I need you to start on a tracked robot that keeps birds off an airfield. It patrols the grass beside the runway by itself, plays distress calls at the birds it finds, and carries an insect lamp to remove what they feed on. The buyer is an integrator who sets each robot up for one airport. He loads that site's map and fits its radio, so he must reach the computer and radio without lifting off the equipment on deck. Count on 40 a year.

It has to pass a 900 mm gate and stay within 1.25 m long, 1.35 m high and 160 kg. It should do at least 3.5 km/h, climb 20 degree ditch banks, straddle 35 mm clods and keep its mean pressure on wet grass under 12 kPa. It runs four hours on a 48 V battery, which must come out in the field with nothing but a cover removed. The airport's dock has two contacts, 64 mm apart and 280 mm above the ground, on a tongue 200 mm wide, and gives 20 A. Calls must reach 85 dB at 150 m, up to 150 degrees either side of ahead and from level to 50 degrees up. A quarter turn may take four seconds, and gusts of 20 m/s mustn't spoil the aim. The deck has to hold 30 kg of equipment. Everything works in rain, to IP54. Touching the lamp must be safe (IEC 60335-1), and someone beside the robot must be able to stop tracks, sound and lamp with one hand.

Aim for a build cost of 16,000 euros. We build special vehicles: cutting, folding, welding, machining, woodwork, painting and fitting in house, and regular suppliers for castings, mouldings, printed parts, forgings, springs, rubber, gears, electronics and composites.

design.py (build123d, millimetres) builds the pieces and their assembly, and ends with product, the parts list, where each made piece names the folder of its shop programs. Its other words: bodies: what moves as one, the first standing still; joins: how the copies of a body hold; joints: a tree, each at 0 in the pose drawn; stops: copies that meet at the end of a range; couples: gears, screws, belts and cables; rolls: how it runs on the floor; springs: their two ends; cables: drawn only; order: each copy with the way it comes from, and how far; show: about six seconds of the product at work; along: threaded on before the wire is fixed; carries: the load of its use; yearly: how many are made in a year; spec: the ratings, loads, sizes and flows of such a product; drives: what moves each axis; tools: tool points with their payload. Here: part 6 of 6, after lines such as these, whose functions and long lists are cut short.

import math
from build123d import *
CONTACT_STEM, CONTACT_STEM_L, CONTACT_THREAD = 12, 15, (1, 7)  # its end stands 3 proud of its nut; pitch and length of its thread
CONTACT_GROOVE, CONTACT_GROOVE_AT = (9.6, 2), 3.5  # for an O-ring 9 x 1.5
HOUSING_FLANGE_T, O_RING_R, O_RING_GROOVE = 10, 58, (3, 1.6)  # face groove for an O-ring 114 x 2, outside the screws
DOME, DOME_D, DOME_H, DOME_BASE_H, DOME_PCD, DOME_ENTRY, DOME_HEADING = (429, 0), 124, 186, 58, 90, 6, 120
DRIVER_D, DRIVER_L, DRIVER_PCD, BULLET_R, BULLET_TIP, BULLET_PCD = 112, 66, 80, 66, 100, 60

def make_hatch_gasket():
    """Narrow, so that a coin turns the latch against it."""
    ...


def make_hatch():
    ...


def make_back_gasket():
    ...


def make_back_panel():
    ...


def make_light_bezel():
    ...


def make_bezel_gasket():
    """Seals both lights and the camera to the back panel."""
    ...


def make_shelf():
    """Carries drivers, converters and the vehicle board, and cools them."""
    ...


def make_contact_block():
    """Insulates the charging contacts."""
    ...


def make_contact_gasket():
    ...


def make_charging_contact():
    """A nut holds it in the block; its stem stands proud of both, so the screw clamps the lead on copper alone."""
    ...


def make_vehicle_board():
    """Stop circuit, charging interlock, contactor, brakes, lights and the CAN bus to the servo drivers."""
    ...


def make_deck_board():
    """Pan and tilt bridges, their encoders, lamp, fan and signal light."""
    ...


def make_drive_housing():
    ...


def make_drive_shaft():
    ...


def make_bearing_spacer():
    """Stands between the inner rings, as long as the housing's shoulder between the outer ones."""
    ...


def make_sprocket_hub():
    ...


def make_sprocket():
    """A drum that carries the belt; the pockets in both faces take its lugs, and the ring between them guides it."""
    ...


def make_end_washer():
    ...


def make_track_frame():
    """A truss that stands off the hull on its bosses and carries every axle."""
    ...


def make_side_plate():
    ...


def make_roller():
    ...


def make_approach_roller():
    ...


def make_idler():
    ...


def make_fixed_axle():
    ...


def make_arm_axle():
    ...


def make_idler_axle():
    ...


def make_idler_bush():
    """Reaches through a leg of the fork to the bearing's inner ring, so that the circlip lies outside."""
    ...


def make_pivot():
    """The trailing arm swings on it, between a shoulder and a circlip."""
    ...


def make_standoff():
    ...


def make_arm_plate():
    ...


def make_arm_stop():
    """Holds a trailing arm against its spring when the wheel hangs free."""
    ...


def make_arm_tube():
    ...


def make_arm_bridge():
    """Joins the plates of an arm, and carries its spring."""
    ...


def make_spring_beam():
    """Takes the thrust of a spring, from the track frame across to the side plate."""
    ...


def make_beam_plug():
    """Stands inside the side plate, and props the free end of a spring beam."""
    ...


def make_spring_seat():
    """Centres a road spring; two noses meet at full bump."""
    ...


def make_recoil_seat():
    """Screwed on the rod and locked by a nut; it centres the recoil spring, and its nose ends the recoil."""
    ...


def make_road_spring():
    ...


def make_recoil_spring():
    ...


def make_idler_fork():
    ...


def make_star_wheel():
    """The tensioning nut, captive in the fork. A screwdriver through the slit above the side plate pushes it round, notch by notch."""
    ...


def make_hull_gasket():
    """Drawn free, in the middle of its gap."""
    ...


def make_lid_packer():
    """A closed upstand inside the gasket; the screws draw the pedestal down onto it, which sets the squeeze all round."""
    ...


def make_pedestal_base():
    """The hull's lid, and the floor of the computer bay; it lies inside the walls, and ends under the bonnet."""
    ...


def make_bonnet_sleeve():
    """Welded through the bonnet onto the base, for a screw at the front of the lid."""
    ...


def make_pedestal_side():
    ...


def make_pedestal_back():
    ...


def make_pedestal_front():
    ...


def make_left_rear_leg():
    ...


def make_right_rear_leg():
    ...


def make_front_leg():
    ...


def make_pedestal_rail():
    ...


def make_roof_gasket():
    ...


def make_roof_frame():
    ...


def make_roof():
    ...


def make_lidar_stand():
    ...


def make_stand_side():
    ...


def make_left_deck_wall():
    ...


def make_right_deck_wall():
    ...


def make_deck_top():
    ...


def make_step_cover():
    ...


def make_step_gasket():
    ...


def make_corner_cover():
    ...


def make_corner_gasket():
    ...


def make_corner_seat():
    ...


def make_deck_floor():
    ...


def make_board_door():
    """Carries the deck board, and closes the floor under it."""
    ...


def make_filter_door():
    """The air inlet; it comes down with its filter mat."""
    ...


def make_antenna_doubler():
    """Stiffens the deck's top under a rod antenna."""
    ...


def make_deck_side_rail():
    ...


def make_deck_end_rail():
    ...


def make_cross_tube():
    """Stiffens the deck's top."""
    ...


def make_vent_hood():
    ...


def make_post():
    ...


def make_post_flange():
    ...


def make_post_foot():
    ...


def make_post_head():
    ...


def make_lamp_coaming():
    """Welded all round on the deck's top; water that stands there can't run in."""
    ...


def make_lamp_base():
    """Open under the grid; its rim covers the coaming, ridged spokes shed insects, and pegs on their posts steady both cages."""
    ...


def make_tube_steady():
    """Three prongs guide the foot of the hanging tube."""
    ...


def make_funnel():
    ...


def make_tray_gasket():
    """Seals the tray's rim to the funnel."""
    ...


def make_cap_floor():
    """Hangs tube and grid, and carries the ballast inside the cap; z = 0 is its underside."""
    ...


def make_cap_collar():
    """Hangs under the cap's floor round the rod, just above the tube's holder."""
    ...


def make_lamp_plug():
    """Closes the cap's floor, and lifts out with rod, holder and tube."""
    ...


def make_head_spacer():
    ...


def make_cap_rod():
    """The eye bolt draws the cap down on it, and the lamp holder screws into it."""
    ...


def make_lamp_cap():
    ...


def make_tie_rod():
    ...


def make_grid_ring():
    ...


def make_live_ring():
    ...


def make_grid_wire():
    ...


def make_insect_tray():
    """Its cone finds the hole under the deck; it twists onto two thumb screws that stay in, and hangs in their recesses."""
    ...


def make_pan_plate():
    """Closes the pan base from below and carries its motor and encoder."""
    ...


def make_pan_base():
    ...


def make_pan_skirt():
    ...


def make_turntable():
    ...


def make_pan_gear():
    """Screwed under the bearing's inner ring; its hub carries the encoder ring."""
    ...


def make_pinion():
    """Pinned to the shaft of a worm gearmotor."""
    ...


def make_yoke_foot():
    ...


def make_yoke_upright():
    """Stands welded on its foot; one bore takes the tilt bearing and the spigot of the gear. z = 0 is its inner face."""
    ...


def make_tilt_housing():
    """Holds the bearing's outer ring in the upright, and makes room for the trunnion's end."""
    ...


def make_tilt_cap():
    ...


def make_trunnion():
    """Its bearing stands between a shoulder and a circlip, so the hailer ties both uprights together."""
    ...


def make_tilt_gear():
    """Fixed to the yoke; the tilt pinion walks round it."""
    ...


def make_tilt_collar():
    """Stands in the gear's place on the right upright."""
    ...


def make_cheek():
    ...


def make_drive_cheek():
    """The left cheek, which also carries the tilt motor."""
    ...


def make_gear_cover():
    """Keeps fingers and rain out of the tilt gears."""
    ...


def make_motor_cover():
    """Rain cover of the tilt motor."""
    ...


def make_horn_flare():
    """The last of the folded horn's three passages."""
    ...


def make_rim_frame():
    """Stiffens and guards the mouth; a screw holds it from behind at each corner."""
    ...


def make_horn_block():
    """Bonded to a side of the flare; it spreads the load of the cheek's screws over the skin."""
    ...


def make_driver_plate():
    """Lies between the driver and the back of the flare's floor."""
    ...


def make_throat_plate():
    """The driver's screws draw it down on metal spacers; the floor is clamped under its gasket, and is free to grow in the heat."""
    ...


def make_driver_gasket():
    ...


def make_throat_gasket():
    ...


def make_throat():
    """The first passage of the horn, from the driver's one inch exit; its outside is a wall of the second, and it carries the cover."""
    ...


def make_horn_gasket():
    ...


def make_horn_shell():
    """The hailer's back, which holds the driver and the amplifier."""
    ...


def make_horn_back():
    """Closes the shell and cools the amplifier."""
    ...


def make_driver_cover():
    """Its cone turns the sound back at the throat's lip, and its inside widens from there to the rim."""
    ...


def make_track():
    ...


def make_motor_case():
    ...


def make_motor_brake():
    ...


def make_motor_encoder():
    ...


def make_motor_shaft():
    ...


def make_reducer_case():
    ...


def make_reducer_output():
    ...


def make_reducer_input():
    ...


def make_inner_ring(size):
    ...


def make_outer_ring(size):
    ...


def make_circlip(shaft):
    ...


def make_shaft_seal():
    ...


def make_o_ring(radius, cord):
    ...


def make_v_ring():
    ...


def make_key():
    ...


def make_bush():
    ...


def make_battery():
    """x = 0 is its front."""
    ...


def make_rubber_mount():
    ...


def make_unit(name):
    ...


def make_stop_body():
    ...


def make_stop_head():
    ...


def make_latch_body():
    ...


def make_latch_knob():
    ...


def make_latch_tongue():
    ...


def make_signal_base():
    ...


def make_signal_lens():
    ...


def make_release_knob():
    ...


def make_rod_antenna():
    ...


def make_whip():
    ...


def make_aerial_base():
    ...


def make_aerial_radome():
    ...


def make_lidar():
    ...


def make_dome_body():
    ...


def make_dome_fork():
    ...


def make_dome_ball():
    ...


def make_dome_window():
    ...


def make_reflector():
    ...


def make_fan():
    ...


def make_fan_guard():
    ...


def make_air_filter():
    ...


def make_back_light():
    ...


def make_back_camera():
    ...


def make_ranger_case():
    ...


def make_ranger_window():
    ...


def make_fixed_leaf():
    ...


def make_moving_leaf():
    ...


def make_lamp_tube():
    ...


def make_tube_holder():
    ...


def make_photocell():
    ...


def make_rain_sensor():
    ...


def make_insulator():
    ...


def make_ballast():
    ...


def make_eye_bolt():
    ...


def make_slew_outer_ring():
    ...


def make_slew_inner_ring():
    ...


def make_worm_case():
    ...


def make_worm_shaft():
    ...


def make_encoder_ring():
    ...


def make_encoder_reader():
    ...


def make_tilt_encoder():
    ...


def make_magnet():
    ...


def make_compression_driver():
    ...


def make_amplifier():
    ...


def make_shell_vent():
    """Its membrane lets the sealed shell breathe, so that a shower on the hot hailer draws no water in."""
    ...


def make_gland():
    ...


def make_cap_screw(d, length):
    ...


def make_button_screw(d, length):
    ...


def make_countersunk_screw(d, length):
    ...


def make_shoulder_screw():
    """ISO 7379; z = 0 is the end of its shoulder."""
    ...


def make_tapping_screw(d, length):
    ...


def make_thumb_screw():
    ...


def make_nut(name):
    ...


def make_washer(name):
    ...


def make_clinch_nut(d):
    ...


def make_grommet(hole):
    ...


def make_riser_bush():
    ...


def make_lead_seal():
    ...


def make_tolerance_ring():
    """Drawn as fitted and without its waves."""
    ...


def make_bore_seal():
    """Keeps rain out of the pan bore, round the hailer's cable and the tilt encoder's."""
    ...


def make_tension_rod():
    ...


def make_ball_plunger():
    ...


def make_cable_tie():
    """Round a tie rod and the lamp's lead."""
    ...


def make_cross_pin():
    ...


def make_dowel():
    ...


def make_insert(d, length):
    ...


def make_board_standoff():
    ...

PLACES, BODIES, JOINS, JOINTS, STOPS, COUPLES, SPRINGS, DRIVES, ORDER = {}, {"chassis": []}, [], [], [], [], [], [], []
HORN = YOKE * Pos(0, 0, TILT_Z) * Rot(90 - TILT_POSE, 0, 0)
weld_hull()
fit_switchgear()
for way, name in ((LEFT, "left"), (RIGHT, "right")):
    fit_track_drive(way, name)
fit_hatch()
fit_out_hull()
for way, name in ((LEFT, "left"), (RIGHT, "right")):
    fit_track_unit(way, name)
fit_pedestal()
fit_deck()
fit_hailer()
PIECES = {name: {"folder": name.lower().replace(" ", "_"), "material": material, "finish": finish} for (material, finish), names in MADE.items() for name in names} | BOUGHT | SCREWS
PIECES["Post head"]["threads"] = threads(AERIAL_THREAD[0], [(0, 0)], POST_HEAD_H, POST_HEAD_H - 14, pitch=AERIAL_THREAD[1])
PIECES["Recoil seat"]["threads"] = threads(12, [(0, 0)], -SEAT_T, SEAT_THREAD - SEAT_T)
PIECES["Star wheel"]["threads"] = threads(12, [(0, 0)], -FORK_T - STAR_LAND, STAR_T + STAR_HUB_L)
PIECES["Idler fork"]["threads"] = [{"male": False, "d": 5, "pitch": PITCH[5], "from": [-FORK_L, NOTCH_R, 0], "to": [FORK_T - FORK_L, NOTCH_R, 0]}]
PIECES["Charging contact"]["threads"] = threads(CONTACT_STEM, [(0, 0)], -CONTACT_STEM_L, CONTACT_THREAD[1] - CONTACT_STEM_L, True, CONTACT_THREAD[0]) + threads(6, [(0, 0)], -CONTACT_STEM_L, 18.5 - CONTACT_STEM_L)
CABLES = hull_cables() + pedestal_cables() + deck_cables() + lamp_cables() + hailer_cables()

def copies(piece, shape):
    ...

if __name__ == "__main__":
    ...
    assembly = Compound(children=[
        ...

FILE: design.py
        *copies("Brake release knob", make_release_knob()),  # Brake release knob
        *copies("Reducer case", make_reducer_case()),  # Reducer case
        *copies("Reducer input", make_reducer_input()),  # Reducer input
        *copies("Reducer output", make_reducer_output()),  # Reducer output
        *copies("Track motor case", make_motor_case()),  # Track motor case
        *copies("Track motor shaft", make_motor_shaft()),  # Track motor shaft
        *copies("Track motor brake", make_motor_brake()),  # Track motor brake
        *copies("Track motor encoder", make_motor_encoder()),  # Track motor encoder
        *copies("Drive housing", make_drive_housing()),  # Drive housing
        *copies("Drive shaft", make_drive_shaft()),  # Drive shaft
        *copies("Bearing spacer", make_bearing_spacer()),  # Bearing spacer
        *copies("Bearing 6205 inner ring", make_inner_ring("6205")),  # Bearing 6205 inner ring
        *copies("Bearing 6205 outer ring", make_outer_ring("6205")),  # Bearing 6205 outer ring
        *copies("Shaft seal", make_shaft_seal()),  # Shaft seal
        *copies("Key", make_key()),  # Key
        *copies("O-ring", make_o_ring(O_RING_R, 2)),  # O-ring
        *copies("Sealing ring", make_washer("Sealing ring")),  # Sealing ring
        *copies("Hatch gasket", make_hatch_gasket()),  # Hatch gasket
        *copies("Hatch", make_hatch()),  # Hatch
        *copies("Latch body", make_latch_body()),  # Latch body
        *copies("Latch knob", make_latch_knob()),  # Latch knob
        *copies("Hinge fixed leaf", make_fixed_leaf()),  # Hinge fixed leaf
        *copies("Hinge moving leaf", make_moving_leaf()),  # Hinge moving leaf
        *copies("Latch tongue", make_latch_tongue()),  # Latch tongue
        *copies("Contact block", make_contact_block()),  # Contact block
        *copies("Charging contact", make_charging_contact()),  # Charging contact
        *copies("Contact O-ring", make_o_ring((CONTACT_STEM + CONTACT_GROOVE[0]) / 4, 1.5)),  # Contact O-ring
        *copies("Spring washer M6", make_washer("Spring washer M6")),  # Spring washer M6
        *copies("Shelf", make_shelf()),  # Shelf
        *copies("Board standoff", make_board_standoff()),  # Board standoff
        *copies("Vehicle board", make_vehicle_board()),  # Vehicle board
        *copies("Servo driver", make_unit("Servo driver")),  # Servo driver
        *copies("Contactor", make_unit("Contactor")),  # Contactor
        *copies("Fuse block", make_unit("Fuse block")),  # Fuse block
        *copies("Minus bar", make_unit("Minus bar")),  # Minus bar
        *copies("Hailer converter", make_unit("Hailer converter")),  # Hailer converter
        *copies("Logic converter", make_unit("Logic converter")),  # Logic converter
        *copies("Charge diode", make_unit("Charge diode")),  # Charge diode
        *copies("Light bezel", make_light_bezel()),  # Light bezel
        *copies("Back camera", make_back_camera()),  # Back camera
        *copies("Back panel", make_back_panel()),  # Back panel
        *copies("Contact gasket", make_contact_gasket()),  # Contact gasket
        *copies("Bezel gasket", make_bezel_gasket()),  # Bezel gasket
        *copies("Back gasket", make_back_gasket()),  # Back gasket
        *copies("Back light", make_back_light()),  # Back light
        *copies("Battery", make_battery()),  # Battery
        *copies("Rubber mount", make_rubber_mount()),  # Rubber mount

        *copies("Lead seal", make_lead_seal()),  # Lead seal
        *copies("Ranger case", make_ranger_case()),  # Ranger case
        *copies("Ranger window", make_ranger_window()),  # Ranger window
        *copies("Track frame", make_track_frame()),  # Track frame
        *copies("Spring beam", make_spring_beam()),  # Spring beam
        *copies("Arm stop", make_arm_stop()),  # Arm stop
        *copies("Arm tube", make_arm_tube()),  # Arm tube
        *copies("Arm plate", make_arm_plate()),  # Arm plate
        *copies("Arm bridge", make_arm_bridge()),  # Arm bridge
        *copies("Pivot bush", make_bush()),  # Pivot bush
        *copies("Spring seat", make_spring_seat()),  # Spring seat
        *copies("Road spring", make_road_spring()),  # Road spring
        *copies("Roller", make_roller()),  # Roller
        *copies("Tolerance ring", make_tolerance_ring()),  # Tolerance ring
        *copies("Arm axle", make_arm_axle()),  # Arm axle
        *copies("Bearing 6004 inner ring", make_inner_ring("6004")),  # Bearing 6004 inner ring
        *copies("Bearing 6004 outer ring", make_outer_ring("6004")),  # Bearing 6004 outer ring
        *copies("Pivot", make_pivot()),  # Pivot
        *copies("Fixed axle", make_fixed_axle()),  # Fixed axle
        *copies("Approach roller", make_approach_roller()),  # Approach roller
        *copies("Idler", make_idler()),  # Idler
        *copies("Idler axle", make_idler_axle()),  # Idler axle
        *copies("Recoil spring", make_recoil_spring()),  # Recoil spring
        *copies("Recoil seat", make_recoil_seat()),  # Recoil seat
        *copies("Idler fork", make_idler_fork()),  # Idler fork
        *copies("Idler bush", make_idler_bush()),  # Idler bush
        *copies("Star wheel", make_star_wheel()),  # Star wheel
        *copies("Ball plunger", make_ball_plunger()),  # Ball plunger
        *copies("Tension rod", make_tension_rod()),  # Tension rod
        *copies("End washer", make_end_washer()),  # End washer
        *copies("Standoff", make_standoff()),  # Standoff
        *copies("Sprocket", make_sprocket()),  # Sprocket
        *copies("Shoulder screw", make_shoulder_screw()),  # Shoulder screw
        *copies("Track", make_track()),  # Track
        *copies("Side plate", make_side_plate()),  # Side plate
        *copies("Beam plug", make_beam_plug()),  # Beam plug
        *copies("Sprocket hub", make_sprocket_hub()),  # Sprocket hub
        *copies("Pedestal base", make_pedestal_base()),  # Pedestal base
        *copies("Bonnet sleeve", make_bonnet_sleeve()),  # Bonnet sleeve
        *copies("Pedestal front", make_pedestal_front()),  # Pedestal front
        *copies("Pedestal back", make_pedestal_back()),  # Pedestal back
        *copies("Pedestal side", make_pedestal_side()),  # Pedestal side
        *copies("Left rear leg", make_left_rear_leg()),  # Left rear leg
        *copies("Right rear leg", make_right_rear_leg()),  # Right rear leg
        *copies("Front leg", make_front_leg()),  # Front leg
        *copies("Pedestal rail", make_pedestal_rail()),  # Pedestal rail
        *copies("Roof frame", make_roof_frame()),  # Roof frame
        *copies("Lidar stand", make_lidar_stand()),  # Lidar stand
        *copies("Stand side", make_stand_side()),  # Stand side
        *copies("Grommet 30", make_grommet(30)),  # Grommet 30
        *copies("Grommet 20", make_grommet(20)),  # Grommet 20
        *copies("Hull gasket", make_hull_gasket()),  # Hull gasket
        *copies("Riser bush", make_riser_bush()),  # Riser bush
        *copies("Roof gasket", make_roof_gasket()),  # Roof gasket
        *copies("Lid packer", make_lid_packer()),  # Lid packer
        *copies("Computer", make_unit("Computer")),  # Computer
        *copies("Satellite receiver", make_unit("Satellite receiver")),  # Satellite receiver
        *copies("Router", make_unit("Router")),  # Router
        *copies("Lid junction", make_unit("Lid junction")),  # Lid junction
        *copies("Roof", make_roof()),  # Roof
        *copies("Lidar", make_lidar()),  # Lidar
        *copies("Deck top", make_deck_top()),  # Deck top
        *copies("Left deck wall", make_left_deck_wall()),  # Left deck wall
        *copies("Right deck wall", make_right_deck_wall()),  # Right deck wall
        *copies("Deck side rail", make_deck_side_rail()),  # Deck side rail
        *copies("Deck end rail", make_deck_end_rail()),  # Deck end rail
        *copies("Cross tube", make_cross_tube()),  # Cross tube
        *copies("Antenna doubler", make_antenna_doubler()),  # Antenna doubler
        *copies("Reflector", make_reflector()),  # Reflector
        *copies("Vent hood", make_vent_hood()),  # Vent hood
        *copies("Stop button body", make_stop_body()),  # Stop button body
        *copies("Stop button head", make_stop_head()),  # Stop button head
        *copies("Signal light base", make_signal_base()),  # Signal light base
        *copies("Signal light lens", make_signal_lens()),  # Signal light lens
        *copies("Post", make_post()),  # Post
        *copies("Post foot", make_post_foot()),  # Post foot
        *copies("Post flange", make_post_flange()),  # Post flange
        *copies("Post head", make_post_head()),  # Post head
        *copies("Fan", make_fan()),  # Fan
        *copies("Fan guard", make_fan_guard()),  # Fan guard
        *copies("Pan motor", make_worm_case()),  # Pan motor
        *copies("Pan motor shaft", make_worm_shaft()),  # Pan motor shaft
        *copies("Pinion", make_pinion()),  # Pinion
        *copies("Cross pin", make_cross_pin()),  # Cross pin
        *copies("Pan plate", make_pan_plate()),  # Pan plate
        *copies("Pan base", make_pan_base()),  # Pan base
        *copies("Dowel", make_dowel()),  # Dowel
        *copies("Pan encoder reader", make_encoder_reader()),  # Pan encoder reader
        *copies("Slew bearing outer ring", make_slew_outer_ring()),  # Slew bearing outer ring
        *copies("Slew bearing inner ring", make_slew_inner_ring()),  # Slew bearing inner ring
        *copies("Pan gear", make_pan_gear()),  # Pan gear
        *copies("Pan encoder ring", make_encoder_ring()),  # Pan encoder ring
        *copies("Pan skirt", make_pan_skirt()),  # Pan skirt
        *copies("V-ring", make_v_ring()),  # V-ring
        *copies("Turntable", make_turntable()),  # Turntable
        *copies("Bore seal", make_bore_seal()),  # Bore seal
        *copies("Grommet 12", make_grommet(12)),  # Grommet 12
        *copies("Aerial base", make_aerial_base()),  # Aerial base
        *copies("Aerial radome", make_aerial_radome()),  # Aerial radome
        *copies("Rod antenna", make_rod_antenna()),  # Rod antenna
        *copies("Whip antenna", make_whip()),  # Whip antenna
        *copies("Dome camera body", make_dome_body()),  # Dome camera body
        *copies("Dome camera fork", make_dome_fork()),  # Dome camera fork
        *copies("Dome camera ball", make_dome_ball()),  # Dome camera ball
        *copies("Dome camera window", make_dome_window()),  # Dome camera window
        *copies("Cap floor", make_cap_floor()),  # Cap floor
        *copies("Tube holder", make_tube_holder()),  # Tube holder
        *copies("Cap rod", make_cap_rod()),  # Cap rod
        *copies("Insulator", make_insulator()),  # Insulator
        *copies("Grid ring", make_grid_ring()),  # Grid ring
        *copies("Live ring", make_live_ring()),  # Live ring
        *copies("Grid wire", make_grid_wire()),  # Grid wire
        *copies("Ballast", make_ballast()),  # Ballast
        *copies("Lamp base", make_lamp_base()),  # Lamp base
        *copies("Funnel", make_funnel()),  # Funnel
        *copies("Lamp coaming", make_lamp_coaming()),  # Lamp coaming
        *copies("Tray gasket", make_tray_gasket()),  # Tray gasket
        *copies("Cap collar", make_cap_collar()),  # Cap collar
        *copies("Cable tie", make_cable_tie()),  # Cable tie
        *copies("Foot spacer", make_washer("Foot spacer")),  # Foot spacer
        *copies("Tie rod", make_tie_rod()),  # Tie rod
        *copies("Lamp tube", make_lamp_tube()),  # Lamp tube
        *copies("Head spacer", make_head_spacer()),  # Head spacer
        *copies("Lamp cap", make_lamp_cap()),  # Lamp cap
        *copies("Photocell", make_photocell()),  # Photocell
        *copies("Rain sensor", make_rain_sensor()),  # Rain sensor
        *copies("Rubber washer M6", make_washer("Rubber washer M6")),  # Rubber washer M6
        *copies("Rubber washer M10", make_washer("Rubber washer M10")),  # Rubber washer M10
        *copies("Rubber washer M12", make_washer("Rubber washer M12")),  # Rubber washer M12
        *copies("Lamp plug", make_lamp_plug()),  # Lamp plug
        *copies("Tube steady", make_tube_steady()),  # Tube steady
        *copies("Eye bolt", make_eye_bolt()),  # Eye bolt
        *copies("Deck floor", make_deck_floor()),  # Deck floor
        *copies("Air filter", make_air_filter()),  # Air filter
        *copies("Filter door", make_filter_door()),  # Filter door
        *copies("Step cover", make_step_cover()),  # Step cover
        *copies("Step gasket", make_step_gasket()),  # Step gasket
        *copies("Corner seat", make_corner_seat()),  # Corner seat
        *copies("Corner cover", make_corner_cover()),  # Corner cover
        *copies("Corner gasket", make_corner_gasket()),  # Corner gasket
        *copies("Patch bar", make_unit("Patch bar")),  # Patch bar
        *copies("Hailer junction", make_unit("Hailer junction")),  # Hailer junction
        *copies("Board door", make_board_door()),  # Board door
        *copies("Deck board", make_deck_board()),  # Deck board
        *copies("Insect tray", make_insect_tray()),  # Insect tray
        *copies("Horn flare", make_horn_flare()),  # Horn flare
        *copies("Horn block", make_horn_block()),  # Horn block
        *copies("Driver plate", make_driver_plate()),  # Driver plate
        *copies("Throat plate", make_throat_plate()),  # Throat plate
        *copies("Driver gasket", make_driver_gasket()),  # Driver gasket
        *copies("Throat", make_throat()),  # Throat
        *copies("Throat gasket", make_throat_gasket()),  # Throat gasket
        *copies("Rim frame", make_rim_frame()),  # Rim frame
        *copies("Driver spacer", make_washer("Driver spacer")),  # Driver spacer
        *copies("Sealing ring M6", make_washer("Sealing ring M6")),  # Sealing ring M6
        *copies("Horn back", make_horn_back()),  # Horn back
        *copies("Amplifier", make_amplifier()),  # Amplifier
        *copies("Horn shell", make_horn_shell()),  # Horn shell
        *copies("Horn gasket", make_horn_gasket()),  # Horn gasket
        *copies("Gland", make_gland()),  # Gland
        *copies("Shell vent", make_shell_vent()),  # Shell vent
        *copies("Gland nut", make_nut("Gland nut")),  # Gland nut
        *copies("Tilt motor", make_worm_case()),  # Tilt motor
        *copies("Tilt motor shaft", make_worm_shaft()),  # Tilt motor shaft
        *copies("Motor cover", make_motor_cover()),  # Motor cover
        *copies("Drive cheek", make_drive_cheek()),  # Drive cheek
        *copies("Compression driver", make_compression_driver()),  # Compression driver
        *copies("Driver cover", make_driver_cover()),  # Driver cover
        *copies("Cheek", make_cheek()),  # Cheek
        *copies("Trunnion", make_trunnion()),  # Trunnion
        *copies("Encoder magnet", make_magnet()),  # Encoder magnet
        *copies("Tilt gear", make_tilt_gear()),  # Tilt gear
        *copies("Gear cover", make_gear_cover()),  # Gear cover
        *copies("Tilt housing", make_tilt_housing()),  # Tilt housing
        *copies("Bearing 6002 inner ring", make_inner_ring("6002")),  # Bearing 6002 inner ring
        *copies("Bearing 6002 outer ring", make_outer_ring("6002")),  # Bearing 6002 outer ring
        *copies("Yoke upright", make_yoke_upright()),  # Yoke upright
        *copies("Yoke foot", make_yoke_foot()),  # Yoke foot
        *copies("Tilt collar", make_tilt_collar()),  # Tilt collar
        *copies("Tilt cap", make_tilt_cap()),  # Tilt cap
        *copies("Tilt encoder", make_tilt_encoder()),  # Tilt encoder
        *copies("Button screw M3x5", make_button_screw(3, 5)),  # Button screw M3x5
        *copies("Button screw M3x6", make_button_screw(3, 6)),  # Button screw M3x6
        *copies("Button screw M3x8", make_button_screw(3, 8)),  # Button screw M3x8
        *copies("Button screw M4x10", make_button_screw(4, 10)),  # Button screw M4x10
        *copies("Button screw M4x12", make_button_screw(4, 12)),  # Button screw M4x12
        *copies("Button screw M4x20", make_button_screw(4, 20)),  # Button screw M4x20
        *copies("Button screw M4x8", make_button_screw(4, 8)),  # Button screw M4x8
        *copies("Button screw M5x10", make_button_screw(5, 10)),  # Button screw M5x10
        *copies("Button screw M5x12", make_button_screw(5, 12)),  # Button screw M5x12
        *copies("Button screw M5x8", make_button_screw(5, 8)),  # Button screw M5x8
        *copies("Button screw M6x12", make_button_screw(6, 12)),  # Button screw M6x12
        *copies("Button screw M8x16", make_button_screw(8, 16)),  # Button screw M8x16
        *copies("Button screw M8x40", make_button_screw(8, 40)),  # Button screw M8x40
        *copies("Cap screw M10x20", make_cap_screw(10, 20)),  # Cap screw M10x20
        *copies("Cap screw M3x8", make_cap_screw(3, 8)),  # Cap screw M3x8
        *copies("Cap screw M4x10", make_cap_screw(4, 10)),  # Cap screw M4x10
        *copies("Cap screw M4x16", make_cap_screw(4, 16)),  # Cap screw M4x16
        *copies("Cap screw M4x20", make_cap_screw(4, 20)),  # Cap screw M4x20
        *copies("Cap screw M4x30", make_cap_screw(4, 30)),  # Cap screw M4x30
        *copies("Cap screw M4x8", make_cap_screw(4, 8)),  # Cap screw M4x8
        *copies("Cap screw M5x8", make_cap_screw(5, 8)),  # Cap screw M5x8
        *copies("Cap screw M5x20", make_cap_screw(5, 20)),  # Cap screw M5x20
        *copies("Cap screw M5x25", make_cap_screw(5, 25)),  # Cap screw M5x25
        *copies("Cap screw M5x30", make_cap_screw(5, 30)),  # Cap screw M5x30
        *copies("Cap screw M5x35", make_cap_screw(5, 35)),  # Cap screw M5x35
        *copies("Cap screw M6x20", make_cap_screw(6, 20)),  # Cap screw M6x20
        *copies("Cap screw M6x16", make_cap_screw(6, 16)),  # Cap screw M6x16
        *copies("Cap screw M6x8", make_cap_screw(6, 8)),  # Cap screw M6x8
        *copies("Cap screw M8x12", make_cap_screw(8, 12)),  # Cap screw M8x12
        *copies("Cap screw M8x16", make_cap_screw(8, 16)),  # Cap screw M8x16
        *copies("Cap screw M8x20", make_cap_screw(8, 20)),  # Cap screw M8x20
        *copies("Cap screw M8x25", make_cap_screw(8, 25)),  # Cap screw M8x25
        *copies("Circlip 15", make_circlip(15)),  # Circlip 15
        *copies("Circlip 16", make_circlip(16)),  # Circlip 16
        *copies("Circlip 20", make_circlip(20)),  # Circlip 20
        *copies("Circlip 25", make_circlip(25)),  # Circlip 25
        *copies("Clinch nut M3", make_clinch_nut(3)),  # Clinch nut M3
        *copies("Clinch nut M4", make_clinch_nut(4)),  # Clinch nut M4
        *copies("Clinch nut M5", make_clinch_nut(5)),  # Clinch nut M5
        *copies("Countersunk screw M4x10", make_countersunk_screw(4, 10)),  # Countersunk screw M4x10
        *copies("Insert M4", make_insert(4, 8)),  # Insert M4
        *copies("Insert M5", make_insert(5, 8)),  # Insert M5
        *copies("Locknut M12", make_nut("Locknut M12")),  # Locknut M12
        *copies("Panel nut M12", make_nut("Panel nut M12")),  # Panel nut M12
        *copies("Panel nut M16", make_nut("Panel nut M16")),  # Panel nut M16
        *copies("Panel nut M22", make_nut("Panel nut M22")),  # Panel nut M22
        *copies("Panel nut M8", make_nut("Panel nut M8")),  # Panel nut M8
        *copies("Stop nut M6", make_nut("Stop nut M6")),  # Stop nut M6
        *copies("Stop nut M12", make_nut("Stop nut M12")),  # Stop nut M12
        *copies("Tapping screw 3.5x13", make_tapping_screw(3.5, 13)),  # Tapping screw 3.5x13
        *copies("Tapping screw 3.5x16", make_tapping_screw(3.5, 16)),  # Tapping screw 3.5x16
        *copies("Thumb screw", make_thumb_screw()),  # Thumb screw
        *copies("Washer M5", make_washer("Washer M5")),  # Washer M5
        *copies("Washer M8", make_washer("Washer M8")),  # Washer M8
        *copies("Weld nut M8", make_nut("Weld nut M8")),  # Weld nut M8
        *copies("Wide washer M12", make_washer("Wide washer M12")),  # Wide washer M12
        *copies("Wide washer M5", make_washer("Wide washer M5")),  # Wide washer M5
        *copies("Wide washer M6", make_washer("Wide washer M6")),  # Wide washer M6
    ])

product = {
    "name": "Airfield bird-repelling tracked robot",
    "yearly": 40,
    "pieces": PIECES,
    "bodies": BODIES,
    "joins": JOINS,
    "joints": JOINTS,
    "stops": STOPS,
    "couples": COUPLES,
    "springs": SPRINGS,
    "drives": DRIVES,
    "tools": [{"on": "Driver cover-1", "at": list((HORN * Pos(0, 0, BULLET_TIP)).position), "payload_kg": 0}],  # it carries only its own equipment
    "rolls": {"along": [1, 0, 0], "wheels": [["left front wheel", "Roller-3"]], "driven_by": "left front wheel"},
    "carries": [{"on": ["Deck top-1"], "newtons": 300}],
    # Red and black power leads are single cores (7, 6, 5 and 4 mm across: 10, 6, 4 and 2.5 mm2); blue ones hold plus and minus.
    # 48 V, 60 A: battery, fuse holder, isolator, fuse block, and back from the minus bar to the battery; 7 mm leads.
    #   The charging socket and the nose contacts bring 20 A in 4 mm leads: plus through the charge diode and the 25 A charge fuse to the battery's side of the isolator,
    #   minus to the bar. The battery charges with the isolator off, and nothing else is live then. The diode keeps socket and contacts dead when nothing is plugged or docked.
    #   A plug in the socket opens its pilot contact, which lies in the stop circuit: the robot can't drive off on its lead. The diode tells the vehicle board that a charger is there.
    #   The only fuses that melt are the two under the hatch; the electronic ways of the fuse block reset when the isolator is turned off and on.
    #   The electronics of the fuse block and of the charge diode each return to the minus bar by a 2 mm lead (0.5 mm2).
    # 48 V drives: fuse block, contactor, a 6 mm lead to each servo driver (15 A, 40 A peak) and one back to the minus bar; a track motor takes 13 A, 37 A at its peak.
    #   Track motors and their 24 V brakes: 7 mm orange cables from the drivers; their encoders: 5 mm grey cables.
    #   Each brake has its switch on the vehicle board, and reaches its driver in the 4 mm CAN cable. For towing, a knob under the hatch lifts it by a Bowden cable.
    # 27.5 V, 15 A: hailer converter behind the contactor, 7 mm lead by the lid junction and the left leg, junction, 8 mm white cable through the pan bore to the amplifier and its driver.
    #   The driver's thermistor shares its lead; the amplifier turns down as the magnet nears 70 C.
    # 24 V, 10 A: logic converter to the vehicle board (2 A), the deck board (3.5 A) and the computer, which feeds lidar, receiver and router.
    #   Vehicle board: contactor coil, brakes, two back lights, ranger, stop buttons, pilot contact, charger signal, and CAN to drivers, computer and deck.
    #   Deck board: pan and tilt motors (2 A bridges; the tilt leads share the white cable), both absolute encoders (5 V, SSI on RS-422, six cores each), fan, signal light, lamp ballast.
    #   Ballast: tube, 3 kV at 2 mA at most (safe to touch) to the inner cage, earth to the outer cage and, by its case and the tie rods, to the deck.
    #   Router: dome camera with its two drives, back camera (24 V and data in one cable each), the hailer's network line, three antennas. Receiver: the antennas on both posts.
    # Stop buttons: in series, on one 4 mm cable to the vehicle board. Either drops the contactor (tracks and hailer), the brakes, and the relay ahead of pan, tilt, lamp and grid.
    # Every lead from the hull plugs into the lid junction, the computer or the router, all under the roof.
    # Every lead to the deck's shell plugs into the deck board, the junction or the patch bar, all behind the step cover.
    # The tilt motor's two cores pass through the amplifier's socket, and the ties that hold the hidden cables every 150 mm aren't drawn
    "cables": CABLES,
    "order": ORDER,
    "show": [
        {"move": {"left drive": 180, "right drive": 180, "camera pan": -DOME_HEADING, "camera tilt": 50}, "seconds": 1, "steady": True},
        {"move": {"pan": 86, "tilt": -40}, "seconds": 3, "steady": True},
        {"move": {"pan": 0, "tilt": 0, "camera pan": -206, "camera tilt": 82, "left drive": 360, "right drive": 360}, "seconds": 3, "steady": True},
    ],
    "spec": {"size": [1120, 798, 1203], "grams": 120000, "volts": 48, "run_hours": 4},
}
